**Kick-off: cantilever patio umbrella**

Garden and DIY chains want a sunshade for a dining table with no pole through the middle. We will make a cantilever patio umbrella: the mast stands beside the table and the canopy hangs over it. We plan 40,000 a year.

**Use**
- Canopy at least 2.6 m over its corners, its centre at least 1.2 m from the mast.
- Edge of the open canopy at least 1.7 m above the ground.
- The shade follows the sun: it turns all the way round the mast and tilts at least 30 degrees.
- One adult sets it up. Opening or closing the canopy takes at most 50 N of hand force; raising the arm takes at most 150 N.
- For winter, everything above the base comes off without tools.
- The cover can be replaced with hand tools.

**Loads and surroundings**
- It stands on level paving with nothing drilled. The customer lays loose ballast on the base, 120 kg at most.
- It must stay up, open and tilted, in a 20 km/h wind. Take that as 90 N on the canopy. Above that it is closed.
- Base within a circle of 1.2 m.
- Sun and rain for five seasons. Cloth of UPF 50 or better.

**Mass and cost**
- At most 18 kg without ballast.
- Factory cost at most 45 euros, packed.

**Where it is made**
We are a garden furniture maker with a tube and sheet-metal shop, presses, welding, machining, a paint line, joinery and a sewing room. Regular suppliers cover aluminium extrusion, die casting, plastics moulding, rope, wire goods, glass, heat treatment, plating and standard hardware.

Please come back with a layout, the reasons for it, and a plain list of anything it misses.

**Design reasoning**

## What hangs on the arm

I allow 5 kg for the open canopy. With the 90 N of wind pressing down, 140 N hangs 1.34 m from the mast: 140 × 1.34 = 188 N m at the mast's top. A gust on one side, 90 N at half the canopy's radius, twists the hanging joint with 90 × 0.7 = 63 N m. On the outer side it adds to the moment at the mast's top: 188 + 63 = 251 N m. For the pull that stretches the cloth I allow 200 N.

## Getting a 1.6 m bundle beside the mast

The closed canopy reaches about 1.58 m below the arm's tip. That decides how the arm may move.

| Layout | Result |
|---|---|
| Boom hinged at the mast's top, swung down | pivot at 2.08 m less 1.39 m of arm leaves the tip at 0.70 m: the canopy drags |
| Same boom, swung upright | tip at 3.47 m |
| Straight boom sliding through a rocking sleeve | at the same 24 degree slope in the sleeve, the open tip stands 0.30 m higher |
| **Curved boom sliding through a rocking sleeve, tail tied by a strut to a slider on the mast** | open tip at 2.44 m, stowed about 2.8 m (estimate) |

The last one wins because one slider does three jobs. Its 666 mm stroke pushes the boom out or stows it. With a knob pinning the boom in the sleeve, about 290 mm of the same stroke tilts the open canopy 40 degrees. The tilt turns about the sleeve, so the mast-side edge does not drop.

The boom is rolled to one radius, 3,500 mm, so that the same sleeve fits it over the whole slide. Over the sleeve's front 77 mm it falls 77² / 7,000 = 0.85 mm, and the bore flares to take that.

## Steel tube or aluminium

The boom is 41.3 × 1.6 mm steel tube, with a section modulus of 1,904 mm³. With the one-sided gust the stress is 251,000 / 1,904 = 132 MPa against a yield of 235. A 1.2 mm wall would save 0.6 kg, but reach 171 MPa and yield in such a gust at about 25 km/h. The boom's holes run sideways through the neutral axis. Aluminium of the same section would sag three times as far, about 41 mm instead of 14, and a thicker tube costs more. The cost target settles it: stock steel tube, powder coated, for boom, masts (47.6 × 1.4 and 54 × 1.2 mm), strut and stem.

## A slider that holds itself up

Once the boom is out, the canopy lifts its tail. The strut pulls with 188 / 0.379 = 496 N and draws the slider up against a riveted stop ring. With the canopy level, the slider's knob therefore only has to stop it shifting. At full tilt the strut's lever shrinks to 0.241 m, and the knob alone has to hold (90 × 1.34 + 50 × 1.0 + 63) / 0.241 = 970 N; that is to be tested. The weight acts at 1.0 m there, because the canopy's centre of mass lies about 0.3 m under the boom's tip and swings outward. It pinches the top 40 mm of the bore, moulded 48.0 mm over a coated mast of 47.7.

## Winding, holding and letting go

A crank winds a 3 mm cord through the boom, over a roller at the tip and down to a runner. The runner's 682 mm stroke spreads eight ribs through eight stretchers. The spool's 16 mm barrel gives 66 mm a turn on average, so 10.3 turns. On the outer cord layer the crank needs 200 × 12.5 / 90 = 28 N before friction.

| Holding device | Verdict |
|---|---|
| Ratchet with a release lever | once released, the canopy drops |
| **Ratchet wheel between friction linings** | winding clicks over; cranking back slips the linings |

Three disc springs press with 470 N. At a friction of 0.35 the linings slip at 2 × 0.35 × 470 × 11.1 mm = 3.7 N m. That holds 290 N on the cord, and takes 41 N at the crank to pay out slack cord.

## Hanging plumb when closed, square when open

The canopy's hanger turns freely on the boom's tip, so the closed bundle hangs plumb. As the runner rises, a nose on the stem enters a bore under the tip and locks the canopy to the boom. The 63 N m acts there over about 52 mm, so the nose carries 1.2 kN.

## Standing without drilling

A steel plate filling the 1.2 m circle as a 0.85 m square would weigh 11 kg at only 2 mm. Two crossed hat-section bars, 1,000 mm long, weigh 3.3 kg and leave the ballast to the customer. Raw 1.2 mm sheet would cut bare feet, so the long edges are folded back in open hems and soft caps close the ends. The nearest tipping line lies 380 mm from the mast. 100 kg gives 100 × 9.81 × 0.38 = 373 N m, and 60 kg gives 224. With the canopy level, the 140 N hang 0.96 m outside that line: 134 N m, or 197 with a one-sided gust. At full tilt I estimate 225 N m from the wind alone. With weight and gust it is 225 + 50 × 0.62 + 63 = 319, and nobody reloads the base before tilting: the customer must always lay on 120 kg, which gives 447. At the mast's foot, tilt, weight and gust add up to 90 × 2.78 + 50 × 1.0 + 63 = 363 N m, or 141 MPa in the lower mast.

The upper mast stands on a plug in the lower one and turns in a liner. A knob clamps it; slackened, it lets the mast turn all round or lift out.

## Pieces, materials and processes at 40,000 a year

| Pieces | Material | Process | What it asks of the shape |
|---|---|---|---|
| Cross bars, their inner channels, rib brackets | S235, DC01 | blanked, pierced, bent; the bars hemmed first | one thickness, holes away from bends |
| Flange | S235 | progressive die | shallow raised middle |
| Masts, strut, stem, ribs, stretchers | S235 tube | sawn, drilled | no threads in thin walls |
| Boom | S235 tube | rolled, drilled | one large radius |
| Rest pin, pivot tubes | S235, the tubes zinc plated | sawn | plain lengths |
| Knuckles, slider, stop ring and collar, winch case, hubs, crank, knobs | PA6-GF30 | injection moulded | walls near 3 mm, draft, halves that open |
| Spool, cord roller, stem nose | acetal | moulded with side cores | round, even walls |
| Winch cover, handle grip | ASA | moulded | parted at rim or middle |
| Liner, foot plug, pivot covers, winch cap, crank grip | PP | moulded | shallow snaps |
| Rib tip plugs, end caps of the bars | TPE | moulded | a barb soft enough to strip, a taper that presses in |
| Ratchet | DC01, case hardened, zinc plated | stamped | webs wider than the thickness |
| Brake washers | stainless 304 | stamped | plain hexagon hole |
| Pawl spring | stainless 304 | coiled wire | a seat at both ends |
| Winch shaft | C10C, zinc plated | cold headed, thread rolled | steps fall from the head |
| Cover | polyester | cut and sewn | flat panels with seam allowance |

Bought: bolts, nuts, screws, rivets, washers, disc springs, linings, hub and pawl pins, cord and the closing strap.

## Order of assembly

1. Weld flange, rest pin and knob nut to the lower mast; after coating, add plug and liner, and press the end caps into the base bars.
2. Build ribs, hubs, stem and runner; draw on the cover; clamp its top between crown and hanger with two screws.
3. Rivet the stop collar to the boom and pass the boom through the sleeve. Close the tip socket round the roller and the winch case round the spool, bolt both into the boom and the strut into the case, then build crank and brake.
4. Fit stop ring and head to the upper mast, bolt on the sleeve, and close the slider round mast and strut.
5. Hang the canopy and knot the cord under its runner.
6. The customer bolts the lower mast to the crossed bars, adds ballast and drops in the upper mast.

## Check against the brief

| Target | Verdict |
|---|---|
| 2.6 m over corners | met: 2.91 m |
| Centre 1.2 m from mast | met with the canopy level: 1.34 m; **missed** at full tilt, which draws the boom's tip in to 0.80 m: the buyer must say whether 1.2 m applies there too, and if so the boom has to grow |
| Edge at 1.7 m | met: 1.88 m at the mast side, level; no lower when tilted |
| Full turn, 30 degree tilt | met: all round, 40 degrees |
| 50 N to open or close | not shown: 41 N at a lining friction of 0.35, but 50 N at 0.43, and below 0.24 the brake slips under the cord's 200 N; measure the linings dry and wet, then fix the disc springs' load |
| 150 N to raise the arm | **missed**: 50 × 1.0 / 0.241 = 207 N at full tilt before friction, 255 to 340 N with it (estimate); setting up by one adult stays open until step 3 below is built in |
| Top off without tools | **missed** in part: one knob frees the upper mast with arm and canopy, but the 0.82 m lower mast stays bolted to the bars |
| Cover replaceable | met: screws and bolts, no drilling; the cord too |
| 20 km/h with 120 kg at most | to be tested with 120 kg, which must always lie on the base: 447 N m against 319 at full tilt; the slider knob's grip at full tilt needs a test too |
| Base in 1.2 m | met: 1.0 m |
| Five seasons, UPF 50 | to be tested |
| 18 kg | to be weighed with the steps below built in: they add up to 0.5 kg to about 17 kg (both estimates), so up to 17.5 kg |
| 45 euros | not costed; parts, packing and the steps below have to be priced before release; stock steel tube, stamped strip and one hub cap for two places serve it |

Weak spots:
- The short slider stroke and boom tail keep the frame compact but make the lift heavy. A second hand on the winch helps.
- The boom yields at about 35 km/h, and at about 29 km/h if the gust takes the canopy's outer side, so the closing rule matters. At full tilt the umbrella tips over sooner, at about 24 km/h even with 120 kg on the base: (447 - 31) / (225 + 63) = 1.44 times the wind load at 20 km/h (estimate).
- The mast knob holds only about 15 N m against turning (estimate).
- Stowed, the tip needs about 2.8 m of height.
- A tall person ducks at the mast-side edge.
- Rain can stand up to 4 mm deep on the lower bar's flanges, behind the hems and end caps; the test over five seasons must show whether the paint lasts there.

Next steps, none of them in the model that follows yet; all four hold up its release:
1. Slider: a spring pin in holes along the mast, drawn only while a lever in the handle is squeezed, so that no slipping knob or lost grip drops the arm. Its size has to be worked out.
2. Upper mast: a catch that locks its turning in steps; now 15 / 1.34 = 11 N at the boom's tip swing it. Its form has to be worked out, without a ring of holes that weakens the mast.
3. Lift: a three-part cord tackle on the slider, 340 / 3 = 113 N before its friction. The cord's run and its cleat have to be worked out.
4. Lower mast: hand knobs for the four base bolts, tested for tightness at 363 N m. One bolt may pull 363 / 0.132 = 2.75 kN, which takes about 4.4 N m by hand on an M8 thread; the knobs' size has to be worked out from that.

design.py (build123d, millimetres) builds the pieces and their assembly, and ends with product, the parts list, where each made piece names the folder of its shop programs. Its other words: bodies: what moves as one, the first standing still; joins: how the copies of a body hold; joints: a tree, each at 0 in the pose drawn; after: joints that move first; holds_by: the pair that keeps a setting, or hand, or load; stops: copies that meet at the end of a range; loops: pins that close a linkage; couples: gears, screws, belts and cables; followers: pushed along until they touch; springs: their two ends; cables: drawn only; order: each copy with the way it comes from, and how far; show: about six seconds of the product at work; stands: false if it is held, hung or bolted down; mounted: what a wall, door or bench holds; comes_out: pulls right out; along: threaded on before the wire is fixed; slings: cloth or cord fast to two bodies; bends: pressed aside as the other moves; in_place: wound, tied or threaded where it sits; carries: the load of its use; yearly: how many are made in a year; spec: the ratings, loads, sizes and flows of such a product. Part 1 of 3:

FILE: design.py
"""Cantilever patio umbrella, 3 m: cross base, swivelling mast, sliding boom, cord winch and eight-rib canopy."""
from math import asin, atan, cos, degrees, radians, sin, sqrt, tan

from build123d import *


DRAFT, CORE_DRAFT = 1, 0.6
WALL = 3.5                                   # of the nylon fittings
RIVET_D, RIVET_HOLE, M5_HOLE, M6_HOLE, M8_HOLE = 5, 5.2, 5.3, 6.4, 8.4
SCREW_HOLE, SCREW_PILOT = 3.9, 2.9           # for 3.5 mm tapping screws
BIG_HOLE, BIG_PILOT, BIG_BOSS = 5.2, 4, 10   # for 4.8 mm tapping screws

# Cross base
BASE_TURN = 32
BAR_L, BAR_W, BAR_H, BAR_SPAN, BAR_T, BAR_BEND = 1000, 30, 45, 76, 1.21, 3  # 18 gauge
EDGE_L, EDGE_H, EDGE_BEND, END_CAP_T, END_CAP_L = 10, 5.2, 1.2, 3, 15  # hems and caps keep raw edges from bare feet
NOTCH_W, FOOT_NOTCH_W, FOOT_NOTCH_H = BAR_W + 1, BAR_SPAN + 1, 8
BRIDGE_L, BRIDGE_W, BRIDGE_H, BRIDGE_T = 146, 26.8, 36, 1.9  # 14 gauge
STRIP_H, STRIP_T = 20.5, 2.28                # 13 gauge
BOLT_R, BOLT_HOLE, NUT_HOLE = 57, 9, 10.5    # the last takes a DIN 929 M8 weld nut
FLANGE_W, FLANGE_T, FLANGE_CORNER, BOSS_D, BOSS_H, FLANGE_HOLE = 115, 3.8, 14, 62, 9, 54.3  # 9 gauge
WASHER_T, SPRING_WASHER_H = 1.6, 2.4

# Masts
LOWER_D, LOWER_WALL, LOWER_TOP = 2.125 * IN, 1.2, 864
MAST_D, MAST_WALL = 1.875 * IN, 1.4          # bears the knob's stud
KNOB_Z, KNOB_D, KNOB_NECK, KNOB_RIM, KNOB_TOP, STUD_L, PINCH_STUD_L = 835, 38, 3, 2, 8.8, 25, 40
REST_Z, REST_D, REST_L, REST_HOLE = 640, 0.25 * IN, 53.6, 6.4
LINER_LIP, LINER_L, PLUG_LIP, PLUG_L, PLUG_SKIRT = 3, 40, 4, 28, 14
MAST_FOOT = REST_Z + REST_D / 2 + PLUG_LIP
PIVOT_Z, HEAD_NECK, HEAD_L = 2082, 36, 105
HEAD_RIVET = 85
MAST_L = PIVOT_Z - HEAD_NECK - MAST_FOOT

# Round knuckles on the mast and at the boom's tip
KNUCKLE_R, KNUCKLE_H, KNUCKLE_SEAT = 30, 18, 5.5
COVER_RIM = KNUCKLE_H - 2.5
BIG_WASHER_D, BIG_WASHER_T = 24, 2
SPACER_D, SPACER_WALL, SPACER_HOLE, SLEEVE_PLAY, HANGER_PLAY = 0.5 * IN, 2, 12.9, 0.4, 0.15  # both knuckles turn on steel tubes
NOSE_W, NOSE_R, SHOE_R, SHOE_END, CORD_SLOT = 30, 19, 14.8, 66, 10
ROLLER_D, ROLLER_WAIST, ROLLER_W, ROLLER_HUB = 28, 17, 16, 1.5
BUSH_L, SPACER_L = 2 * KNUCKLE_SEAT + SLEEVE_PLAY, NOSE_W + 2 * (KNUCKLE_SEAT + HANGER_PLAY)

# Boom: an arc between two short straights
BOOM_D, BOOM_WALL, BOOM_R = 1.625 * IN, 1.6, 3500
TAIL_SLOPE, SLEEVE_SLOPE, TIP_SLOPE = 28.5, 24, 3
TAIL_RUN, TIP_RUN = 126, 122                 # from the arc's ends to the winch and tip axes
TAIL_GAP, TIP_GAP = 78, 70                   # from those axes to the tube's ends
SOCKET_D, SOCKET_SEAT, TAIL_SCREW, TIP_SCREW = 49, 23.8, 57, 49
SPIGOT_D, SPIGOT_L, SPIGOT_BOLT = 37.6, 70, 36  # the plugs of winch case and tip socket in the boom
SLEEVE_D, SLEEVE_BORE, SLEEVE_RISE, SLEEVE_BACK, SLEEVE_FRONT = 50, 42.2, 56, 38, 77
LOCK_AT, LOCK_NUT, LOCK_SEAT, LOCK_STUD_L = 63, 24.5, 34.5, 20  # knob behind the sleeve, which pins the boom in it
COLLAR_L, COLLAR_RIVET = 56, 20

# Slider and strut
SLIDER_Z, SLIDER_H, SLIDER_D, SLIDER_BORE = 1533, 140, 55.4, 48.3
PINCH_BORE, PINCH_L = 48, 40                 # as moulded: a running fit on the coated mast until the knob draws it shut
RING_D, RING_L, RING_RIVET = 56, 20, 10
LUG, LUG_R, LUG_SLIT, LUG_SEAT, SLIT_FROM = Vector(-47, 120), 19, 1.5, 17, 70
NUT_AF, NUT_H = 13, 6.8                      # ISO 4032 M8
LOOP, LOOP_L, LOOP_R, LOOP_RIM, LOOP_H, GRIP_R, GRIP_TONGUE = Vector(43, 70), 90, 15, 22, 10, 26.5, 1.6
SLIDER_BOLTS, ROOT_H = [(34, 6), (34, SLIDER_H - 6)], 9
STRUT_D, STRUT_WALL, STRUT_END, STRUT_ROOM = 0.875 * IN, 1, 12, 11.4
STRUT_FOOT, FORK_END, FORK_TOP, FORK_H = Vector(-97, 87.5), 14, 22, 15
STRUT_HEEL, STRUT_FOLD, FORK_BOLT = 84, 31, Vector(-35, 44.5)  # the fold lets boom and canopy tilt 40 degrees

CASE_R, CASE_H, CASE_WALL, COVER_TOP, COVER_WALL, CAP_D, CAP_HOLE, CAP_H = 44, 25, 3, 39, 2.5, 48, 44, 6
CASE_SCREW_R, CASE_SCREW_AT, STRUT_HEAD = 31, 90, Vector(0, -34.5)
WEB_TOP = STRUT_ROOM + CASE_WALL
HEX_AF, HEX_HOLE, SHAFT_HEAD_D, SHAFT_HEAD_H, SHAFT_HEX_L, SHAFT_L = 10, 10.2, 18, 3, 68, 82
SPOOL_D, SPOOL_BARREL, SPOOL_RIM, SPOOL_NEAR, SPOOL_FAR, SPOOL_FLANGES = 18, 16, 35, 15, -25.5, (9, -13)
CORD_D, CORD_HOLE_R = 3, 12
BRAKE_D, BRAKE_T, LINING_T, LINING_BORE = 30, 1.52, 1, 12
DISC_SPRING_H, THRUST_T = 1.22, 2.5          # three soft discs press with 470 N; the linings slip at 3.7 N m
RATCHET_T, RATCHET_TEETH, RATCHET_ROOT, RATCHET_TIP, RATCHET_HOLE, RATCHET_CORNER = 3.04, 9, 15.5, 20.3, 11.8, 0.5
PAWL_AT, PAWL_D, PAWL_L, SPRING_D, SPRING_WIRE = 150, 5, 14, 4.8, 0.5
PAWL_R, PAWL_Z = RATCHET_ROOT + 0.5, SPOOL_NEAR + BRAKE_T + LINING_T + RATCHET_T / 2
SPRING_L = CASE_R - CASE_WALL - 0.4 - PAWL_R - PAWL_L
CRANK_AT, CRANK_R, CRANK_H, CRANK_LIFT, CRANK_BOSS, HANDLE_L = -103, 90, 15, 3, 8, 45
GRIP_RIVET_D = 8

# Canopy, measured down from the tip's axis
TILT, RIBS = 3, 8
HANGER_H, HANGER_SHELF, HANGER_HEEL, SKIRT_R, SKIRT_T, SKIRT_SCREW_R = 24, 70, 14.5, 38, 4, 32
SWING_IN, SWING_OUT = 50.7, 1                # of the closed canopy; stowed, it hangs plumb at 48 degrees
STEM_D, STEM_WALL, HUB_D, HUB_BORE = 1.25 * IN, 1, 39, 32.25
PEG_R, PEG_L, PEG_CONE, PEG_PLUG, PEG_BARB = 11.5, 35, 12, 30, 20  # the stem's nose locks the open canopy to the boom
BARB_HOLE = 5.8                              # leaves the nose's barbs room to click into the coated stem
CROWN_Z, CROWN_L, RIB_STOP = -130, 35, Vector(47.85, 11)
HUB_R, HUB_RIM, HUB_PLATE, HUB_H, HUB_SLOT, HUB_SCREW_R = 40, 50, 4, 13, 13.2, 42  # split hubs
PIN_D, PIN_L, PIN_HOLE = 4, 24, 4.2
RUNNER_SEAT, RUNNER_RIVET, RUNNER_L = 7.5, 35, 50
STRETCH = 10
RIB_W, RIB_H, RIB_WALL, RIB_CORNER, RIB_END, RIB_HEEL = 0.5 * IN, 11 / 16 * IN, 0.4, 2, 8, 13
RIB_SLOPE, RIB_CLOSED, RIB_L, STRETCHER_L = 13.7, 84, 1450, 480
BRACKET_AT, BRACKET_DROP, BRACKET_L, BRACKET_W, BRACKET_T, BRACKET_BEND = 475, 21.5, 20, 14.9, 0.76, 1.5
BRACKET_CORNER, TIP_PLUG_HEAD = 5, 3
CLOTH_T, FOLD_R, RIDGE, SEAM_W, HEM_W, SCALLOP = 0.5, 0.5, 10.3, 12, 25, 50
GORE_START, GORE_END, GORE_CORNER, NECK_HEM = 150, 1499, 17.7, 15
POCKET_L, POCKET_FLAP = 60, 10
TIE_AT, TIE_W, TAPE_L = 440, 20, 45
STRAP_AT, STRAP_L, STRAP_W, STRAP_T = 850, 1100, 20, 1.5  # on the far side
VENT_R, VENT_SLOPE, VENT_FLANK, VENT_ARCH, PATCH_R = 230, 16.5, 15, 70, 63


def polar(radius, angle):
    return Vector(radius * cos(radians(angle)), radius * sin(radians(angle)))


def on_boom(slope):
    """Place on the boom's arc, x along it, seen from the front."""
    return Pos(BOOM_CENTRE + polar(BOOM_R, 90 + slope)) * Rot(0, 0, slope)


def arm_points(slope):
    """The stretcher's joint on a rib of this slope (out, up), and the runner's height."""
    joint = Vector(HUB_R, CROWN_Z) + polar(BRACKET_AT, -slope) + polar(BRACKET_DROP, -90 - slope)
    return joint, joint.Y - sqrt(STRETCHER_L**2 - (joint.X - HUB_R) ** 2)


# The linkage is laid out in the boom's plane: x out, y up, z toward the front.
FRONT = Plane.XZ.location
BOOM_CENTRE = Vector(0, PIVOT_Z) - polar(BOOM_R - SLEEVE_RISE, 90 + SLEEVE_SLOPE)
TAIL = on_boom(TAIL_SLOPE) * Pos(-TAIL_RUN, 0)
TIP = on_boom(TIP_SLOPE) * Pos(TIP_RUN, 0)
SLEEVE = Pos(0, PIVOT_Z) * Rot(0, 0, SLEEVE_SLOPE)
COLLAR = on_boom(SLEEVE_SLOPE + degrees((SLEEVE_BACK + COLLAR_RIVET + 0.4) / BOOM_R))
LOCK = on_boom(SLEEVE_SLOPE - degrees(LOCK_AT / BOOM_R))
LOCK_HOLE = (SLEEVE.inverse() * LOCK).position
STRUT_SPAN = (TAIL * Pos(STRUT_HEAD)).position - STRUT_FOOT - Vector(0, SLIDER_Z)
STRUT_L, STRUT_SLOPE = STRUT_SPAN.length, STRUT_SPAN.get_angle(Vector(1, 0))
FORK = Pos(STRUT_FOOT) * Rot(0, 0, STRUT_SLOPE)
MAST_HOLES = [SLIDER_Z + SLIDER_H + RING_RIVET - MAST_FOOT, PIVOT_Z - HEAD_RIVET - MAST_FOOT]
SLIDER_STROKE = SLIDER_Z - LOWER_TOP - LINER_LIP

SECTOR = 360 / RIBS
ARM_JOINT, RUNNER_Z = arm_points(RIB_SLOPE)
RUNNER_STROKE = RUNNER_Z - arm_points(RIB_CLOSED)[1]
STRETCHER_SLOPE = degrees(asin((ARM_JOINT.Y - RUNNER_Z) / STRETCHER_L))
SKIRT_Z = CROWN_Z + CROWN_L + CLOTH_T
PEG_SEAT = -HANGER_SHELF - 1.5 - (HUB_BORE / 2 - PEG_R)  # foot of the cone in the hanger that ends the stroke
STEM_TOP = PEG_SEAT - 0.75 - STRETCH
STEM_L = STEM_TOP - RUNNER_Z - RUNNER_SEAT
STEM_HOLES = [(-PEG_BARB, BARB_HOLE), (RUNNER_RIVET - RUNNER_SEAT - STEM_L, RIVET_HOLE)]
CORD_PER_DEGREE = radians((SPOOL_BARREL + CORD_D) / 2 + 1)  # the mean of its two layers
GORE_ANGLE = 2 * degrees(asin(cos(radians(RIB_SLOPE)) * sin(radians(SECTOR / 2))))
SEAM_FOLD = 2 * degrees(atan(sin(radians(RIB_SLOPE)) * tan(radians(SECTOR / 2))))
SEAM_LAP = CLOTH_T / sin(radians(SEAM_FOLD))
APEX = HUB_R / cos(radians(RIB_SLOPE)) + RIDGE * tan(radians(RIB_SLOPE))  # along the seam, inward from the rib's pin
POCKET_SIDE, POCKET_FLOOR = (BRACKET_W + CLOTH_T) / 2, -RIB_H / 2 - BRACKET_T - CLOTH_T / 2


# ---------- Shapes that several pieces share ----------

def turned(*profile):
    """Solid of revolution about z from (radius, z) corners."""
    with BuildPart() as solid:
        with BuildSketch(Plane.XZ):
            Polygon(*profile, align=None)
        revolve(axis=Axis.Z)
    return solid.part


def cone(radius, start, end, draft=DRAFT):
    """Round boss or core that narrows from z = start toward z = end."""
    return turned((0, start), (radius, start), (radius - abs(end - start) * tan(radians(draft)), end), (0, end))


def along_x(solid):
    return Rot(0, 90, 0) * solid


def along_y(solid):
    return Rot(-90, 0, 0) * solid


def cross_hole(d, x=0, y=0):
    """Through hole along z."""
    return Pos(x, y) * cone(d / 2, -50, 50, 0)


def pilot(start, end, d=SCREW_PILOT):
    """Cored hole for a tapping screw."""
    return cone(d / 2 + 0.05, start, end, CORE_DRAFT)


def tube(d, wall, start, end):
    return turned((d / 2 - wall, start), (d / 2, start), (d / 2, end), (d / 2 - wall, end))


def folded(middle_line, thickness, radius, start, end):
    """Bent sheet along x, from the (y, z) corners of its middle line."""
    with BuildPart() as sheet:
        with BuildSketch(Plane.YZ.offset(start)):
            with BuildLine():
                FilletPolyline(*middle_line, radius=radius + thickness / 2)
            trace(line_width=thickness)
        extrude(amount=end - start)
    return sheet.part


def prism(corners, start, end, draft=DRAFT):
    """Boss or core of this outline that narrows from z = start toward z = end."""
    with BuildPart() as solid:
        with BuildSketch(Plane.XY.offset(start)):
            Polygon(*corners, align=None)
        extrude(amount=end - start, taper=draft)
    return solid.part


def both_sides(half):
    return [(-y, z) for y, z in half] + half[::-1]


# ---------- Base ----------

BAR_LINE = both_sides([(BAR_SPAN / 2 - EDGE_L, BAR_T / 2), ((BAR_W - BAR_T) / 2, BAR_T / 2), ((BAR_W - BAR_T) / 2, BAR_H - BAR_T / 2)])
EDGE_LINE = [(BAR_SPAN / 2 - EDGE_L, EDGE_H - BAR_T / 2), ((BAR_SPAN - BAR_T) / 2, EDGE_H - BAR_T / 2),
             ((BAR_SPAN - BAR_T) / 2, BAR_T / 2), (BAR_SPAN / 2 - EDGE_L, BAR_T / 2)]
BRIDGE_LINE, STRIP_LINE = [both_sides([((BRIDGE_W - t) / 2, BAR_H - BAR_T - drop) for drop in (h, t / 2)])
                           for h, t in ((BRIDGE_H, BRIDGE_T), (STRIP_H, STRIP_T))]


def hat_bar():
    with BuildPart() as bar:
        add(folded(BAR_LINE, BAR_T, BAR_BEND, -BAR_L / 2, BAR_L / 2))
        edge = folded(EDGE_LINE, BAR_T, EDGE_BEND, -BAR_L / 2, BAR_L / 2)  # open hem
        add([edge, Rot(0, 0, 180) * edge])
        with GridLocations(2 * BOLT_R, 0, 2, 1):
            Hole(BOLT_HOLE / 2)
    return bar.part


def make_lower_bar():
    with BuildPart() as bar:
        add(hat_bar())
        with Locations((0, 0, BAR_H)):  # halving notch
            Box(NOTCH_W, BAR_SPAN, BAR_H, mode=Mode.SUBTRACT)
    return bar.part


def make_upper_bar():
    with BuildPart() as bar:
        add(hat_bar())
        Box(NOTCH_W, BAR_SPAN + 1, BAR_H + 1.5, mode=Mode.SUBTRACT)
        Box(FOOT_NOTCH_W, BAR_SPAN + 1, 2 * FOOT_NOTCH_H, mode=Mode.SUBTRACT)
    return bar.part


def make_bridge():
    """Channel inside the lower bar that carries it across its notch."""
    with BuildPart() as bridge:
        add(folded(BRIDGE_LINE, BRIDGE_T, BAR_BEND, -BRIDGE_L / 2, BRIDGE_L / 2))
        with GridLocations(2 * BOLT_R, 0, 2, 1):
            Hole(NUT_HOLE / 2)
        with Locations((0, 0, BAR_H)):
            Box(NOTCH_W, BAR_SPAN, BAR_H, mode=Mode.SUBTRACT)
    return bridge.part


def make_nut_strip():
    """Channel inside the upper bar that carries it across its notch."""
    with BuildPart() as strip:
        add(folded(STRIP_LINE, STRIP_T, BAR_BEND, -BRIDGE_L / 2, BRIDGE_L / 2))
        with GridLocations(2 * BOLT_R, 0, 2, 1):
            Hole(NUT_HOLE / 2)
    return strip.part


def make_end_cap():
    """Soft, with a tapered box pressed between the bar's walls; x = 0 at the bar's end, inward."""
    room = BAR_W - 2 * BAR_T
    with BuildPart() as cap:
        with BuildSketch(Plane.YZ) as plate:
            Polygon(*both_sides([(BAR_SPAN / 2, 0), (BAR_SPAN / 2, EDGE_H), (BAR_W / 2, EDGE_H), (BAR_W / 2, BAR_H)])[::-1], align=None)
            fillet(plate.vertices(), 1.5)
        extrude(amount=-END_CAP_T)
        with BuildSketch(Plane.YZ):
            with Locations((0, BAR_H / 2)):
                Rectangle(room + 0.4, 32)
        extrude(amount=END_CAP_L, taper=3)
        with BuildSketch(Plane.YZ):
            with Locations((0, BAR_H / 2)):
                Rectangle(room - 5.6, 26)
        extrude(amount=END_CAP_L, taper=-DRAFT, mode=Mode.SUBTRACT)
    return cap.part


def make_flange():
    top, foot = BOSS_D / 2, BOSS_D / 2 + BOSS_H
    with BuildPart() as flange:
        with BuildSketch():
            RectangleRounded(FLANGE_W, FLANGE_W, FLANGE_CORNER, rotation=45)
            with PolarLocations(BOLT_R, 4):
                Circle(BOLT_HOLE / 2, mode=Mode.SUBTRACT)
        extrude(amount=FLANGE_T)
        add(turned((0, FLANGE_T), (foot, FLANGE_T), (top, FLANGE_T + BOSS_H), (0, FLANGE_T + BOSS_H)))
        add(turned((0, 0), (foot, 0), (top, BOSS_H), (0, BOSS_H)), mode=Mode.SUBTRACT)
        Hole(FLANGE_HOLE / 2)
    return flange.part


# ---------- Masts ----------

def make_lower_mast():
    with BuildPart() as mast:
        add(tube(LOWER_D, LOWER_WALL, 0, LOWER_TOP - BAR_H))
        with Locations(Plane.XZ * Pos(0, REST_Z - BAR_H)):
            Cylinder(REST_HOLE / 2, 2 * LOWER_D, mode=Mode.SUBTRACT)
        with Locations(Plane.YZ * Pos(0, KNOB_Z - BAR_H, -LOWER_D / 2)):
            Cylinder(NUT_HOLE / 2, LOWER_D / 2, mode=Mode.SUBTRACT)
    return mast.part


def make_rest_pin():
    with BuildPart() as pin:
        Cylinder(REST_D / 2, REST_L)
    return pin.part


def on_stud(d, start):
    """Round along the mast knob's stud, from this radius of the liner outward."""
    return Pos(0, 0, KNOB_Z - LOWER_TOP) * along_x(cone(d / 2, -start, -LOWER_D, 0))


def make_liner():
    """Bush for the upper mast; a ramped collar round the knob's stud snaps into the lower mast's hole."""
    seat, bore, stud = LOWER_D / 2 - LOWER_WALL - 0.1, MAST_D / 2 + 0.25, KNOB_Z - LOWER_TOP
    with BuildPart() as liner:
        add(on_stud(NUT_HOLE - 0.2, bore + 0.25))
        add(cone(seat + 0.75, stud + 6, stud - 6, 5), mode=Mode.INTERSECT)
        add(turned((bore + 0.4, LINER_LIP), (LOWER_D / 2, LINER_LIP), (LOWER_D / 2, 0), (seat, 0), (seat - 0.5, -LINER_L), (bore, -LINER_L)))
        add(on_stud(M8_HOLE, 20), mode=Mode.SUBTRACT)
        add(Pos(0.6, 0) * cone(bore + 0.15, LINER_LIP + 1, -LINER_L - 1, 0.55), mode=Mode.SUBTRACT)  # the stud wedges the mast between two lands
    return liner.part

def make_foot_plug():
    """Straddles the rest pin in the lower mast; the upper mast drops over its spigot and turns on its shoulder."""
    seat, lip, foot = MAST_D / 2 - MAST_WALL - 0.2, LOWER_D / 2 - LOWER_WALL - 0.2, -PLUG_LIP - PLUG_SKIRT
    with BuildPart() as plug:
        add(turned((0, foot), (lip - 0.3, foot), (lip, 0), (seat, 0), (seat - 0.2, PLUG_L - 8), (seat - 3, PLUG_L), (0, PLUG_L)))
        add(turned((0, foot), (lip - 3, foot), (lip - 3.2, -PLUG_LIP), (seat - 3, -PLUG_LIP), (seat - 3.3, PLUG_L - 8.5), (seat - 5.3, PLUG_L - 3),
                   (6, PLUG_L - 3), (6, PLUG_L), (0, PLUG_L)), mode=Mode.SUBTRACT)  # open, so that the mast drains
        with BuildSketch(Plane.XY.offset(foot)):
            Rectangle(REST_D + 0.7, 2 * LOWER_D)
        extrude(amount=PLUG_SKIRT, taper=DRAFT, mode=Mode.SUBTRACT)
    return plug.part


def make_upper_mast():
    with BuildPart() as mast:
        add(tube(MAST_D, MAST_WALL, 0, MAST_L))
        with Locations(*[Plane.XZ * Pos(0, z) for z in MAST_HOLES]):
            Cylinder(RIVET_HOLE / 2, 2 * MAST_D, mode=Mode.SUBTRACT)
    return mast.part


def make_knob():
    """Moulded over the head of an M8 bolt, whose bearing face is z = 0."""
    with BuildPart() as knob:
        add(cone(KNOB_D / 2, KNOB_RIM, KNOB_TOP, 2))
        fillet(knob.edges().sort_by(Axis.Z)[-1], 3)
        with PolarLocations(KNOB_D / 2 + 3.5, 6):  # finger flutes
            add(cone(5, KNOB_TOP, 0), mode=Mode.SUBTRACT)
        add(cone(14.5, KNOB_RIM, 5.3, 3), mode=Mode.SUBTRACT)
        add(cone(10.5, 5.3, -KNOB_NECK, 3))
        add(hex_bolt(STUD_L), mode=Mode.SUBTRACT)
    return knob.part


def riveted_ring(d, bore, start, end):
    """Stop on a tube, with its rivet at z = 0 and its stop face at z = start."""
    with BuildPart() as ring:
        add(cone(d / 2 + start * -tan(radians(CORE_DRAFT)), start, end, CORE_DRAFT))
        add(cone(bore / 2 + (end - start) * tan(radians(CORE_DRAFT)), start, end, CORE_DRAFT), mode=Mode.SUBTRACT)
        add(along_y(cross_hole(RIVET_HOLE)), mode=Mode.SUBTRACT)
    return ring.part


def make_stop_ring():
    return riveted_ring(RING_D, MAST_D + 0.5, -RING_RIVET, RING_L - RING_RIVET)


def make_stop_collar():
    return riveted_ring(SOCKET_D, BOOM_D + 0.6, -COLLAR_RIVET, COLLAR_L - COLLAR_RIVET)


# ---------- Knuckles and boom ----------

def knuckle_hollow():
    return cone(KNUCKLE_R - 3, KNUCKLE_H, WALL)


def knuckle():
    """One leaf of a round joint: a cup with a raised seat for the bolt's washer."""
    with BuildPart() as cup:
        add(cone(KNUCKLE_R, 0, KNUCKLE_H))
        add(knuckle_hollow(), mode=Mode.SUBTRACT)
        add(cone(11.2, WALL, KNUCKLE_SEAT))
        Hole(SPACER_HOLE / 2)
    return cup.part


def make_pivot_bush():
    return tube(SPACER_D, SPACER_WALL, 0, BUSH_L)


def pry_notch():
    return prism([(-3, -23), (-3, -30), (3, -30), (3, -23)], COVER_RIM, KNUCKLE_H + 1.3)

def make_pivot_cover():
    """Its three fingers snap over the washer under the bolt's head or nut; a notch takes the blade that lifts it."""
    groove, barb, top = BIG_WASHER_D / 2 + 0.05, BIG_WASHER_D / 2 - 0.4, KNUCKLE_H + 3.5
    washer_top, rim = KNUCKLE_SEAT + BIG_WASHER_T + 0.05, KNUCKLE_R - 3.3
    with BuildPart() as cover:
        add(turned((0, top), (17, top), (17.5, top - 0.5), (18.5, top - 0.5), (19, top), (rim - 2, top), (rim - 0.2, top - 1.5),
                   (rim, COVER_RIM), (rim - 1.8, COVER_RIM), (rim - 2.2, top - 2.2), (13.5, top - 2.2), (13.3, WALL + 0.3),
                   (groove + 0.1, WALL + 0.3), (barb, KNUCKLE_SEAT - 0.7), (barb, KNUCKLE_SEAT - 0.45), (groove, KNUCKLE_SEAT),
                   (groove, washer_top), (barb + 0.1, washer_top), (barb - 0.1, top - 2.2), (0, top - 2.2)))
        with BuildSketch(Plane.XY.offset(WALL)):
            with PolarLocations(groove, 3):
                Rectangle(6, 3)
        extrude(amount=9, taper=DRAFT, mode=Mode.SUBTRACT)
        add(pry_notch(), mode=Mode.SUBTRACT)
    return cover.part


def head_bore():
    return along_y(cone(20, -HEAD_L, -10, CORE_DRAFT))


def head_clearance():
    """Room for the sleeve's leaf in front and the head's own behind."""
    return [cone(KNUCKLE_R + 1, 0, MAST_D, -DRAFT), cone(KNUCKLE_R - 1, 0, -MAST_D, -DRAFT)]


def make_mast_head():
    """Plug in the mast with the rear leaf of the knuckle."""
    plug = MAST_D / 2 - MAST_WALL - 0.2
    with BuildPart() as head:
        add(along_y(turned((0, -HEAD_L), (plug - 0.8, -HEAD_L), (plug, 3 - HEAD_L), (plug, -HEAD_NECK), (MAST_D / 2, -HEAD_NECK),
                           (MAST_D / 2, -18.5), (0, -15))))
        add([head_bore(), *head_clearance()], mode=Mode.SUBTRACT)
        add(knuckle(), rotation=(180, 0, 0))
        add(cross_hole(RIVET_HOLE, 0, -HEAD_RIVET), mode=Mode.SUBTRACT)
    return head.part


def sleeve_bores():
    """Narrowest over the pivot, so that the curved boom slides through."""
    return [Pos(0, SLEEVE_RISE) * along_x(cone(SLEEVE_BORE / 2, 0, end, -CORE_DRAFT)) for end in (-SLEEVE_BACK, SLEEVE_FRONT)]


def lock_slot():
    """The lock's nut is pressed in from the sleeve's front end."""
    with BuildPart() as slot:
        with BuildSketch(Plane.YZ.offset(LOCK_AT - NUT_AF / sqrt(3))):
            with Locations((LOCK_HOLE.Y, -LOCK_NUT - NUT_H / 2)):
                Rectangle(NUT_AF - 0.14, NUT_H + 0.1)
        extrude(amount=SLEEVE_FRONT - LOCK_AT + NUT_AF, taper=-CORE_DRAFT)
        with BuildSketch(Plane.YZ.offset(LOCK_AT - M8_HOLE / 2)):
            with Locations((LOCK_HOLE.Y, -LOCK_NUT + 2)):
                Rectangle(M8_HOLE, 6)
        extrude(amount=SLEEVE_FRONT - LOCK_AT + M8_HOLE, taper=-CORE_DRAFT)
    return slot.part


def make_sleeve():
    with BuildPart() as sleeve:
        add(Pos(0, SLEEVE_RISE) * along_x(cone(SLEEVE_D / 2, -SLEEVE_BACK, SLEEVE_FRONT, 0)))
        with BuildSketch():
            Polygon((-20, 20), (22, 18), (30, 35), (-22, 35), align=None)
        extrude(amount=WALL, taper=DRAFT)
        with BuildSketch():  # gussets from the leaf to the tube
            with Locations(Pos(-20.5, 30) * Rot(0, 0, 6), Pos(27, 29) * Rot(0, 0, -25)):
                Rectangle(WALL, 26)
        extrude(amount=14, taper=DRAFT)
        add(knuckle_hollow(), mode=Mode.SUBTRACT)
        add(knuckle())
        with BuildSketch(Plane.XY.offset(-20)):  # boss for the lock's knob
            with Locations((SLEEVE_FRONT, LOCK_HOLE.Y)):
                Rectangle(SLEEVE_FRONT - LOCK_AT + 11.5, NUT_AF + 2 * WALL, align=(Align.MAX, Align.CENTER))
        extrude(amount=20 - LOCK_SEAT, taper=DRAFT)
        add([*sleeve_bores(), lock_slot(), Pos(LOCK_HOLE) * cone(M8_HOLE / 2, -LOCK_NUT - 1, -LOCK_SEAT, 0)], mode=Mode.SUBTRACT)
    return sleeve.part


SPIGOT_BOLTS = [TAIL * Pos(TAIL_GAP + SPIGOT_BOLT, 0), TIP * Pos(-TIP_GAP - SPIGOT_BOLT, 0)]
BOOM_HOLES = [*SPIGOT_BOLTS, COLLAR]
BOOM_START = TAIL * Pos(TAIL_GAP, 0)


def make_boom():
    """Its origin is the tail end, x along the tube."""
    local = BOOM_START.inverse()
    bend_start, bend_middle, bend_end = [(local * on_boom(slope)).position for slope in (TAIL_SLOPE, SLEEVE_SLOPE, TIP_SLOPE)]
    with BuildPart() as boom:
        with BuildLine() as path:
            Line((0, 0), bend_start)
            ThreePointArc(bend_start, bend_middle, bend_end)
            Line(bend_end, (local * TIP * Pos(-TIP_GAP, 0)).position)
        with BuildSketch(Plane.YZ):
            Circle(BOOM_D / 2)
            Circle(BOOM_D / 2 - BOOM_WALL, mode=Mode.SUBTRACT)
        sweep(path=path.wire())
        with Locations(*[local * place for place in BOOM_HOLES]):
            Cylinder(RIVET_HOLE / 2, 2 * BOOM_D, mode=Mode.SUBTRACT)
        with Locations(local * LOCK * Pos(0, 0, -BOOM_D / 2)):
            Cylinder(M8_HOLE / 2, BOOM_D / 2, mode=Mode.SUBTRACT)
    return boom.part


def barrel(gap):
    """Neck along x that butts on the boom's end at x = gap, and its plug in the boom."""
    neck, plug, end = SOCKET_D / 2, SPIGOT_D / 2, gap + SPIGOT_L
    return along_x(turned((0, KNUCKLE_R + 0.5), (neck, KNUCKLE_R + 2), (neck, gap - 0.8), (plug, gap), (plug, end - 3), (plug - 1, end), (0, end + 3)))


def barrel_bore(gap):
    """The cord's way through neck and plug."""
    neck, plug, start, end = SOCKET_D / 2 - WALL, SPIGOT_D / 2 - WALL, KNUCKLE_R + WALL, gap + SPIGOT_L + 5
    return along_x(turned((0, start + 0.5), (neck, start + 2), (neck, gap - 4.5), (plug, gap - 3), (plug, end), (0, end)))


def fasten(shell, screw, bolt, front):
    """A half neck with its bosses for the screw and the bolt at these x; they keep the cord off the threads."""
    with BuildPart() as half:
        add(shell)
        add([Pos(x, 0) * cone(BIG_BOSS / 2, d / 2 - 2, 0) for x, d in ((screw, SOCKET_D), (bolt, SPIGOT_D))])
        add(Pos(bolt, 0) * cone(M5_HOLE / 2 + 0.2, 0, SPIGOT_D / 2, CORE_DRAFT), mode=Mode.SUBTRACT)
        with Locations((screw, 0)):
            if front:
                add([cone(BIG_HOLE / 2 + 0.2, 0, SOCKET_SEAT, CORE_DRAFT), cone(BIG_BOSS / 2, SOCKET_SEAT, SOCKET_D / 2, 0)], mode=Mode.SUBTRACT)
            else:
                add(pilot(0, SOCKET_D / 2 - 5, BIG_PILOT), mode=Mode.SUBTRACT)
    return half.part


def cheek_sweep(wall):
    """Room that the hanger's cheek sweeps beside the barrel, with this wall round it."""
    edge = -HUB_D / 2 - 1 - wall
    return Rot(0, 0, -SWING_IN) * prism([(edge, -90), (50, -90), (50, 0), (edge, 0)], NOSE_W / 2 - wall, SOCKET_D, -DRAFT)


def tip_room():
    """The cord's way from the boom over the roller and down the shoe, whose bore takes the stem's nose."""
    bore = PEG_R + 0.15
    with BuildPart() as room:
        add(Rot(0, 0, 180) * barrel_bore(TIP_GAP))
        add(cheek_sweep(WALL), mode=Mode.SUBTRACT)
        with BuildSketch():
            Circle(NOSE_R - WALL)
            Rectangle(KNUCKLE_R + 7, 2 * (NOSE_R - WALL), align=(Align.MAX, Align.CENTER))
        extrude(amount=NOSE_W / 2 - WALL, taper=DRAFT)
        add(along_y(turned((0, -SHOE_END - 1), (bore + 2.5, -SHOE_END - 1), (bore, 3 - SHOE_END), (bore, -7), (0, -6))))
    return room.part


def cord_slot():
    """The cord swings with the hanger in this slot."""
    return prism([(0, -10), (-10, -15), (-29, -25), (-55, -25), (-55, -SHOE_END - 5), (0, -SHOE_END - 5)], 0, CORD_SLOT / 2)


def tip_shell():
    """Half of the boom's end fitting: barrel, nose and the shoe under it."""
    toe = HANGER_HEEL + HANGER_SHELF * tan(radians(SWING_OUT))
    with BuildPart() as shell:
        with BuildSketch():
            Circle(NOSE_R)
            Rectangle(KNUCKLE_R + 4, 2 * NOSE_R, align=(Align.MAX, Align.CENTER))
        extrude(amount=NOSE_W / 2, taper=DRAFT, both=True)
        add(Rot(0, 0, 180) * barrel(TIP_GAP))
        add(cheek_sweep(0), mode=Mode.SUBTRACT)
        add(along_y(turned((0, -SHOE_END - 1), (SHOE_R, -SHOE_END), (SHOE_R, -10), (0, -10))))
        with BuildSketch():  # web from the barrel to the shoe
            with BuildLine():
                Polyline((-48, -22), (-32, -17), (-11, -17), (-11, 0.5 - SHOE_END), (-19, 0.5 - SHOE_END), (-20, -48))
                RadiusArc((-20, -48), (-48, -22), -32)
            make_face()
        extrude(amount=CORD_SLOT / 2 + WALL, taper=DRAFT, both=True)
        add(prism([(12, -45), (12, 1 - SHOE_END), (toe, 1 - SHOE_END), (toe, -HANGER_SHELF - 3), (toe + 5.5, -HANGER_SHELF - 3), (toe + 5.5, -62)],
                  0, 4.2))  # toe that stops the hanger
        add([tip_room(), cord_slot()], mode=Mode.SUBTRACT)
        add(cone(11, NOSE_W / 2 - 2, ROLLER_W / 2 + 0.3))  # seat that holds the roller before the spacer goes in
        add([cone(ROLLER_WAIST / 2 + 0.4, 0, ROLLER_W / 2 + ROLLER_HUB + 0.3), cross_hole(SPACER_HOLE)], mode=Mode.SUBTRACT)
        split(bisect_by=Plane.XY)
    return shell.part


def make_tip_socket():
    return fasten(tip_shell(), -TIP_SCREW, -TIP_GAP - SPIGOT_BOLT, True)


def make_tip_back():
    return fasten(tip_shell(), -TIP_SCREW, -TIP_GAP - SPIGOT_BOLT, False).mirror(Plane.XY)


def make_spacer():
    return tube(SPACER_D, SPACER_WALL, -SPACER_L / 2, SPACER_L / 2)


def make_cord_roller():
    bore, end, rim, waist = SPACER_D / 2 + 0.15, ROLLER_W / 2, ROLLER_D / 2, ROLLER_WAIST / 2
    half = [(waist, 2), (rim, end - 1.5), (rim, end), (waist, end), (waist, end + ROLLER_HUB), (bore + 0.12, end + ROLLER_HUB)]
    return turned((bore, 0), *[(r, -z) for r, z in half[::-1]], *half)


def hanger_gap():
    """Room between the fork's cheeks, and the notch for the shoe's toe."""
    with BuildPart() as gap:
        with BuildSketch(Plane.YZ.offset(-KNUCKLE_R - 1)):
            Rectangle(2 * HANGER_SHELF - 1, NOSE_W + 2 * HANGER_PLAY)
        extrude(amount=3 * KNUCKLE_R, taper=-CORE_DRAFT)
        with BuildSketch(Plane.YZ.offset(HANGER_HEEL)):
            Rectangle(2 * (HANGER_SHELF + WALL), 9.5)
        extrude(amount=2 * KNUCKLE_R - 1 - HANGER_HEEL, taper=-DRAFT)
    return gap.part


def hanger_bore():
    """Guides the stem; its cone ends the runner's stroke."""
    bore, hole = HUB_BORE / 2, PEG_R + 0.2
    return along_y(turned((0, CROWN_Z), (bore + 0.55, CROWN_Z), (bore, PEG_SEAT), (hole, PEG_SEAT + bore - hole), (hole, 1 - HANGER_SHELF),
                          (0, 1 - HANGER_SHELF)))


def skirt_screws():
    return GridLocations(2 * SKIRT_SCREW_R, 0, 2, 1)


def make_hanger():
    """Fork on the boom's tip; its tube stands in the crown, and its skirt clamps the cover."""
    side, shelf, top = HUB_D / 2, HANGER_SHELF + WALL, SKIRT_Z + SKIRT_T
    with BuildPart() as hanger:
        add(prism([(-side, SKIRT_Z + 1), (side, SKIRT_Z + 1), (side, -15), (-side, -15)], 0, HANGER_H))
        for upper, lower, floor in ((-15, 0.5 - HANGER_SHELF, NOSE_W / 2 + 4), (-shelf, SKIRT_Z, 6)):  # two flutes leave three ribs
            with BuildSketch(Plane.XY.offset(floor)):
                with Locations((-9, upper), (9, upper)):
                    Rectangle(15, upper - lower, align=(Align.CENTER, Align.MAX))
            extrude(amount=HANGER_H, taper=-DRAFT, mode=Mode.SUBTRACT)
        add(Pos(0, 0, NOSE_W / 2) * knuckle_hollow(), mode=Mode.SUBTRACT)
        add(cross_hole(SPACER_HOLE + 2), mode=Mode.SUBTRACT)
        add(Pos(0, 0, NOSE_W / 2) * knuckle())
        mirror(about=Plane.XY)
        add(along_y(turned((0, CROWN_Z + 0.5), (side, CROWN_Z + 0.5), (side + 0.35, SKIRT_Z), (SKIRT_R, SKIRT_Z), (SKIRT_R, top - 1.5),
                           (side - 0.8, top), (side - 0.8, 1 - shelf), (0, 1 - shelf))))
        with skirt_screws():
            add(along_y(cone(BIG_BOSS / 2, SKIRT_Z + 1, top, 0)))
            add(along_y(cone(BIG_HOLE / 2, SKIRT_Z, top, 0)), mode=Mode.SUBTRACT)
        add([hanger_gap(), hanger_bore()], mode=Mode.SUBTRACT)
    return hanger.part


# ---------- Slider and strut ----------

def loop_band(inner, outer, start, end):
    """Part of the handle's outer bow, between two radii."""
    with BuildPart() as band:
        with BuildSketch(Plane.XY.offset(start)):
            with Locations(LOOP):
                SlotCenterToCenter(LOOP_L, 2 * outer, rotation=90)
                SlotCenterToCenter(LOOP_L, 2 * inner, rotation=90, mode=Mode.SUBTRACT)
                Rectangle(2 * GRIP_R, 2 * SLIDER_H, align=(Align.MAX, Align.CENTER), mode=Mode.SUBTRACT)
        extrude(amount=end - start, taper=DRAFT)
    return band.part


def fork_outline():
    """Cheek of the strut's socket."""
    corners = [(FORK * Pos(u, v)).position for u, v in ((-58, -FORK_TOP), (FORK_END, -FORK_TOP), (FORK_END, FORK_H), (-102, FORK_H))]
    with BuildSketch() as cheek:
        Polygon((-20, corners[3].Y), (-20, 85), (-28, 85), (-30, 56), *corners, align=None)
        fillet(cheek.vertices().sort_by_distance((-30, 56))[0], 6)
        fillet(cheek.vertices().sort_by_distance(corners[1])[0], 6)
    return cheek.sketch


def strut_room():
    """The strut's heel lies against the socket's roof, and swings out below as the strut folds."""
    roof = STRUT_D / 2 + 0.05
    knee = Vector(-roof * tan(radians(STRUT_FOLD / 2)), -roof)
    stop = knee + polar(10, -STRUT_FOLD)
    corners = [(FORK * Pos(*p)).position for p in ((-STRUT_HEEL - 7, -roof), knee, stop, (stop.X - 14, -30), (30, -30), (30, 30))]
    return prism([(-70, -5), (corners[0].X, -5), *corners], 0, STRUT_ROOM)


def lug_outline(radius):
    with BuildSketch() as lug:
        with Locations(LUG):
            Circle(radius)
            Rectangle(2 * LUG_R - 4, 2 * radius, align=(Align.MIN, Align.CENTER))
    return lug.sketch


def pinch_slit():
    """The knob draws it in by 0.7 of its 3 mm, which takes up the bore's running play."""
    return prism([(0, SLIT_FROM), (0, SLIDER_H + 1), (-70, SLIDER_H + 1), (-70, 100), (-38, SLIT_FROM)], 0, LUG_SLIT, 0)


def slider_half():
    """Half shell with the pinch lug, the strut's socket and the loop handle."""
    step = SLIDER_H - PINCH_L
    with BuildPart() as half:
        with BuildSketch():
            add(fork_outline())
        extrude(amount=FORK_H, taper=DRAFT)
        add(strut_room(), mode=Mode.SUBTRACT)
        with BuildSketch():  # cores out the roof
            with Locations(FORK * Pos(-30.5, -16.6)):
                SlotOverall(59, 3.8)
            with Locations(Pos(-38, 52) * Rot(0, 0, 22)):
                SlotOverall(12, 3.8)
        extrude(amount=STRUT_ROOM, taper=DRAFT, mode=Mode.SUBTRACT)
        with BuildSketch(Plane.XY.offset(LUG_SLIT)):
            add(lug_outline(LUG_R))
        extrude(amount=LUG_SEAT + 2 - LUG_SLIT, taper=DRAFT)
        with BuildSketch(Plane.XY.offset(LUG_SLIT + WALL)):
            add(lug_outline(LUG_R - WALL - 0.3))
        extrude(amount=LUG_SEAT, taper=-DRAFT, mode=Mode.SUBTRACT)
        with BuildSketch():  # the handle's roots, with a boss in each
            with Locations(*SLIDER_BOLTS):
                Circle(5.5)
                Rectangle(22, 4.6)
                Rectangle(12, 6, align=(Align.MAX, Align.CENTER))
        extrude(amount=ROOT_H, taper=DRAFT)
        with BuildSketch():
            with Locations(LOOP + Vector(1, 0)):
                Rectangle(LOOP.X - 23, LOOP_L + LOOP_RIM + LOOP_R, align=(Align.MAX, Align.CENTER))
        extrude(amount=3)
        add(loop_band(LOOP_R - 1, LOOP_RIM, 0, LOOP_H))
        with BuildSketch():
            with Locations(LOOP):
                SlotCenterToCenter(LOOP_L, 2 * LOOP_R, rotation=90)
        extrude(amount=LOOP_H, taper=-DRAFT, mode=Mode.SUBTRACT)
        add([loop_band(LOOP_R + 2.2, LOOP_RIM - 2.1, 0, LOOP_H - 3), loop_band(LOOP_R + 3, GRIP_R, 0, GRIP_TONGUE)], mode=Mode.SUBTRACT)
        add(along_y(turned((0, 0), (SLIDER_BORE / 2, 0), (SLIDER_D / 2, 0.6), (SLIDER_D / 2, SLIDER_H - 0.6), (SLIDER_BORE / 2, SLIDER_H), (0, SLIDER_H))))
        add(along_y(turned((0, -1), (SLIDER_BORE / 2, -1), (SLIDER_BORE / 2, step - 2), (PINCH_BORE / 2, step), (PINCH_BORE / 2, SLIDER_H + 1),
                           (0, SLIDER_H + 1))), mode=Mode.SUBTRACT)
        split(bisect_by=Plane.XY)
        with BuildSketch():  # cores out the wall behind the socket
            with Locations((-15, 42)):
                Rectangle(19.4, 76)
            Polygon((-24, 26), (-24, 64), (-28.6, 56), (-28.6, 43), (-33.5, 37.5), align=None)
        extrude(amount=STRUT_ROOM, taper=DRAFT, mode=Mode.SUBTRACT)
        add(pinch_slit(), mode=Mode.SUBTRACT)
        with Locations(STRUT_FOOT, FORK_BOLT):
            add(cone(M6_HOLE / 2 + 0.15, 0, FORK_H, CORE_DRAFT), mode=Mode.SUBTRACT)
        with Locations(*SLIDER_BOLTS):
            add(cone(M5_HOLE / 2 + 0.1, 0, ROOT_H, CORE_DRAFT), mode=Mode.SUBTRACT)
    return half.part


def make_slider_front():
    with BuildPart() as half:
        add(slider_half())
        add(Pos(LUG) * cone(8, LUG_SLIT + WALL, LUG_SEAT))
        add(Pos(LUG) * cone(M8_HOLE / 2 + 0.2, LUG_SEAT, 0, CORE_DRAFT), mode=Mode.SUBTRACT)
    return half.part


def make_slider_back():
    with BuildPart() as half:
        add(slider_half())
        with Locations(LUG):
            add(cone(10.3, LUG_SLIT + WALL, LUG_SEAT))
            add(hexagon(NUT_AF - 0.04, LUG_SEAT - NUT_H, LUG_SEAT), mode=Mode.SUBTRACT)
        add(cross_hole(M8_HOLE, LUG.X, LUG.Y), mode=Mode.SUBTRACT)
    return half.part.mirror(Plane.XY)

def make_handle_grip():
    """Pale bow; its bead is trapped between the slider's halves"""
    with BuildPart() as grip:
        add(loop_band(LOOP_RIM + 0.15, GRIP_R, 0, LOOP_H))
        fillet(grip.edges().group_by(Axis.Z)[-1].filter_by(lambda edge: edge.length > 10), 1.5)
        add([loop_band(LOOP_R + 3, LOOP_RIM + 1, 0, GRIP_TONGUE - 0.05), loop_band(LOOP_R + 2.3, LOOP_RIM - 2.15, 0, 4.5)])
        mirror(about=Plane.XY)
    return grip.part


def make_strut():
    with BuildPart() as strut:
        add(along_x(tube(STRUT_D, STRUT_WALL, -STRUT_HEEL, STRUT_L + STRUT_END)))
        with Locations((0, 0), (STRUT_L, 0)):
            Cylinder(M6_HOLE / 2, 2 * STRUT_D, mode=Mode.SUBTRACT)
    return strut.part


# ---------- Winch ----------

def case_screws():
    return PolarLocations(CASE_SCREW_R, 3, start_angle=CASE_SCREW_AT)


def case_shell(depth, front):
    """Half of the round case, its neck and its plug in the boom, with the slot in which the strut swings."""
    with BuildPart() as shell:
        add([cone(CASE_R, 0, CASE_H), barrel(TAIL_GAP)])
        add([barrel_bore(TAIL_GAP) - cone(CASE_R + 0.2, -1, CASE_H, -DRAFT), cone(CASE_R - CASE_WALL, 0, depth)], mode=Mode.SUBTRACT)
        split(bisect_by=Plane.XY)
        with BuildSketch():
            with Locations((CASE_R, 0)):  # window for the cord
                Rectangle(20, 34)
            Polygon((14, -25), (-4, -23.5), (-45, -36), (21, -55), align=None)
        extrude(amount=STRUT_ROOM, taper=DRAFT, mode=Mode.SUBTRACT)
        add(cross_hole(SPOOL_D + 0.4), mode=Mode.SUBTRACT)
    return fasten(shell.part, TAIL_SCREW, TAIL_GAP + SPIGOT_BOLT, front)


def make_case_front():
    with BuildPart() as case:
        add(case_shell(STRUT_ROOM, True))
        add(cone(CASE_R - CASE_WALL - 0.3, CASE_H, WEB_TOP), mode=Mode.SUBTRACT)  # room for the brake
        with BuildSketch(Plane.XY.offset(WEB_TOP) * Rot(0, 0, PAWL_AT)):  # guide for the pawl and its spring
            with Locations((20.5, 0)):
                Rectangle(21.5, 11, align=(Align.MIN, Align.CENTER))
                Rectangle(WALL, 24, align=(Align.MIN, Align.CENTER))
        extrude(amount=PAWL_Z + 2.8 - WEB_TOP, taper=DRAFT)
        with BuildSketch(Plane((0, 0, PAWL_Z + 5), x_dir=(0, 0, 1), z_dir=polar(1, PAWL_AT))):
            SlotCenterToCenter(10, PAWL_D + 0.3)
        extrude(amount=PAWL_R + PAWL_L + SPRING_L, mode=Mode.SUBTRACT)
        with case_screws():
            add(cone(4.2, STRUT_ROOM, 0))
            add(cone(SCREW_HOLE / 2 + 0.1, 0, WEB_TOP, CORE_DRAFT), mode=Mode.SUBTRACT)
        add(cross_hole(M6_HOLE, STRUT_HEAD.X, STRUT_HEAD.Y), mode=Mode.SUBTRACT)
    return case.part

def make_case_back():
    floor = CASE_H - CASE_WALL
    with BuildPart() as case:
        add(case_shell(floor, False))
        with case_screws():
            add(cone(6, floor, 0))
            add(cone(3.9, CASE_H, CASE_WALL), mode=Mode.SUBTRACT)
            Hole(SCREW_HOLE / 2)
        add(Pos(STRUT_HEAD) * cone(8.2, floor, STRUT_ROOM))
        with BuildSketch(Plane.XY.offset(WEB_TOP)):  # nest for the strut bolt's nut
            with Locations(STRUT_HEAD):
                RegularPolygon(5.1, 6, major_radius=False)
        extrude(amount=CASE_H, taper=-DRAFT, mode=Mode.SUBTRACT)
        add(cross_hole(M6_HOLE, STRUT_HEAD.X, STRUT_HEAD.Y), mode=Mode.SUBTRACT)
    return case.part.mirror(Plane.XY)


def make_winch_cover():
    inside, rim, shoulder, waist = COVER_TOP - COVER_WALL, CASE_R, CASE_R - 8, COVER_TOP - 8
    with BuildPart() as cover:
        with BuildSketch(Plane.XZ):
            with BuildLine():
                Polyline((shoulder, inside), (CAP_HOLE / 2, inside), (CAP_HOLE / 2, COVER_TOP), (shoulder, COVER_TOP))
                RadiusArc((shoulder, COVER_TOP), (rim - 0.2, waist), 8.5)
                Polyline((rim - 0.2, waist), (rim, CASE_H), (rim - COVER_WALL, CASE_H), (rim - COVER_WALL - 0.2, waist))
                RadiusArc((rim - COVER_WALL - 0.2, waist), (shoulder, inside), -6)
            make_face()
        revolve(axis=Axis.Z)
        with case_screws():
            add(cone(3.8, inside + 1, WEB_TOP))
            add(pilot(WEB_TOP, inside - 2), mode=Mode.SUBTRACT)
        with BuildSketch(Plane.XY.offset(PAWL_Z + 2.8) * Rot(0, 0, PAWL_AT)):  # roof over the pawl
            with Locations((32, 0)):
                Rectangle(14, 1.8)
        extrude(amount=inside + 0.5 - PAWL_Z - 2.8, taper=-DRAFT)
        add(Pos(0, -CAP_D / 2) * cone(3.5, COVER_TOP, COVER_TOP - 1), mode=Mode.SUBTRACT)  # for the blade that lifts the cap
    return cover.part


def make_winch_cap():
    """Snaps into the cover; prised out, it gives access to the brake's nut."""
    skirt, inside, top = CAP_HOLE / 2 - 0.1, COVER_TOP - COVER_WALL, COVER_TOP + CAP_H
    return turned((0, top), (CAP_D / 2 - 2.5, top - 0.5), (CAP_D / 2 - 0.1, top - 2.5), (CAP_D / 2, COVER_TOP), (skirt, COVER_TOP),
                  (skirt, inside + 0.1), (skirt + 0.5, inside - 0.4), (skirt + 0.5, inside - 0.8), (skirt - 0.3, inside - 2.5),
                  (skirt - 1.2, inside - 2.5), (skirt - 1.5, top - 2.5), (0, top - 2))


def hexagon(across, start, end, draft=0):
    with BuildPart() as bar:
        with BuildSketch(Plane.XY.offset(start)):
            RegularPolygon(across / 2, 6, major_radius=False)
        extrude(amount=end - start, taper=draft)
    return bar.part


def make_shaft():
    """z = 0 under the head; the hexagon drives spool and brake washers, and the end is M8."""
    with BuildPart() as shaft:
        add(cone(SHAFT_HEAD_D / 2, -SHAFT_HEAD_H, 0, 0))
        fillet(shaft.edges().sort_by(Axis.Z)[0], 1)
        add([hexagon(HEX_AF, 0, SHAFT_HEX_L), cone(4, 0, SHAFT_L, 0)])
    return shaft.part


def make_spool():
    hub, core, rim, (near, far) = SPOOL_D / 2, SPOOL_BARREL / 2, SPOOL_RIM / 2, SPOOL_FLANGES
    with BuildPart() as spool:
        add(turned((0, SPOOL_FAR), (hub - 0.12, SPOOL_FAR), (hub, far - 2), (rim, far - 2), (rim, far - 0.5), (core, far), (core, near),
                   (rim, near + 0.5), (rim, near + 2), (hub, near + 2), (hub - 0.05, SPOOL_NEAR), (0, SPOOL_NEAR)))
        add([hexagon(HEX_HOLE, 0, end, -CORE_DRAFT) for end in (SPOOL_NEAR, SPOOL_FAR)], mode=Mode.SUBTRACT)
        add(Pos(0, CORD_HOLE_R) * cone(CORD_D / 2 + 0.25, far - 3, far + 1, 0), mode=Mode.SUBTRACT)  # the knot lies behind it
    return spool.part


def make_brake_washer():
    with BuildPart() as washer:
        with BuildSketch():
            Circle(BRAKE_D / 2)
            RegularPolygon(HEX_HOLE / 2, 6, major_radius=False, mode=Mode.SUBTRACT)
        extrude(amount=BRAKE_T)
    return washer.part


def ratchet_corners():
    """Each tooth has a ramp that lifts the pawl and a square face that the pawl blocks."""
    return [Vector(x, PAWL_D / 2).rotate(Axis.Z, i * 360 / RATCHET_TEETH) for i in range(RATCHET_TEETH) for x in (RATCHET_ROOT, RATCHET_TIP)]


def make_ratchet():
    with BuildPart() as wheel:
        with BuildSketch() as teeth:
            Polygon(*ratchet_corners(), align=None)
            fillet(teeth.vertices(), RATCHET_CORNER)
            Circle(RATCHET_HOLE / 2, mode=Mode.SUBTRACT)
        extrude(amount=RATCHET_T)
    return wheel.part


def make_pawl_spring():
    return tube(SPRING_D, SPRING_WIRE, 0, SPRING_L)


def make_crank():
    with BuildPart() as crank:
        with BuildSketch(Plane.XY.offset(CRANK_LIFT)):
            Circle(17)
            with Locations((CRANK_R, 0)):
                Circle(10.5)
            Polygon((2, -16.8), (CRANK_R + 1, -10.4), (CRANK_R + 1, 10.4), (2, 16.8), align=None)
        extrude(amount=CRANK_H - CRANK_LIFT, taper=DRAFT)
        with BuildSketch(Plane.XY.offset(CRANK_LIFT)):
            Circle(14.3)
            with Locations((CRANK_R, 0)):
                Circle(7.8)
            Polygon((2, -14.1), (CRANK_R + 0.6, -7.7), (CRANK_R + 0.6, 7.7), (2, 14.1), align=None)
        extrude(amount=CRANK_H - CRANK_LIFT - 3, taper=DRAFT, mode=Mode.SUBTRACT)
        add([cone(9.3, CRANK_H - 1, 0), Pos(CRANK_R, 0) * cone(8.5, CRANK_H - 1, CRANK_H - CRANK_BOSS)])
        add([hexagon(HEX_HOLE, 0, CRANK_H, -CORE_DRAFT), cross_hole(GRIP_RIVET_D + 0.2, CRANK_R)], mode=Mode.SUBTRACT)
    return crank.part
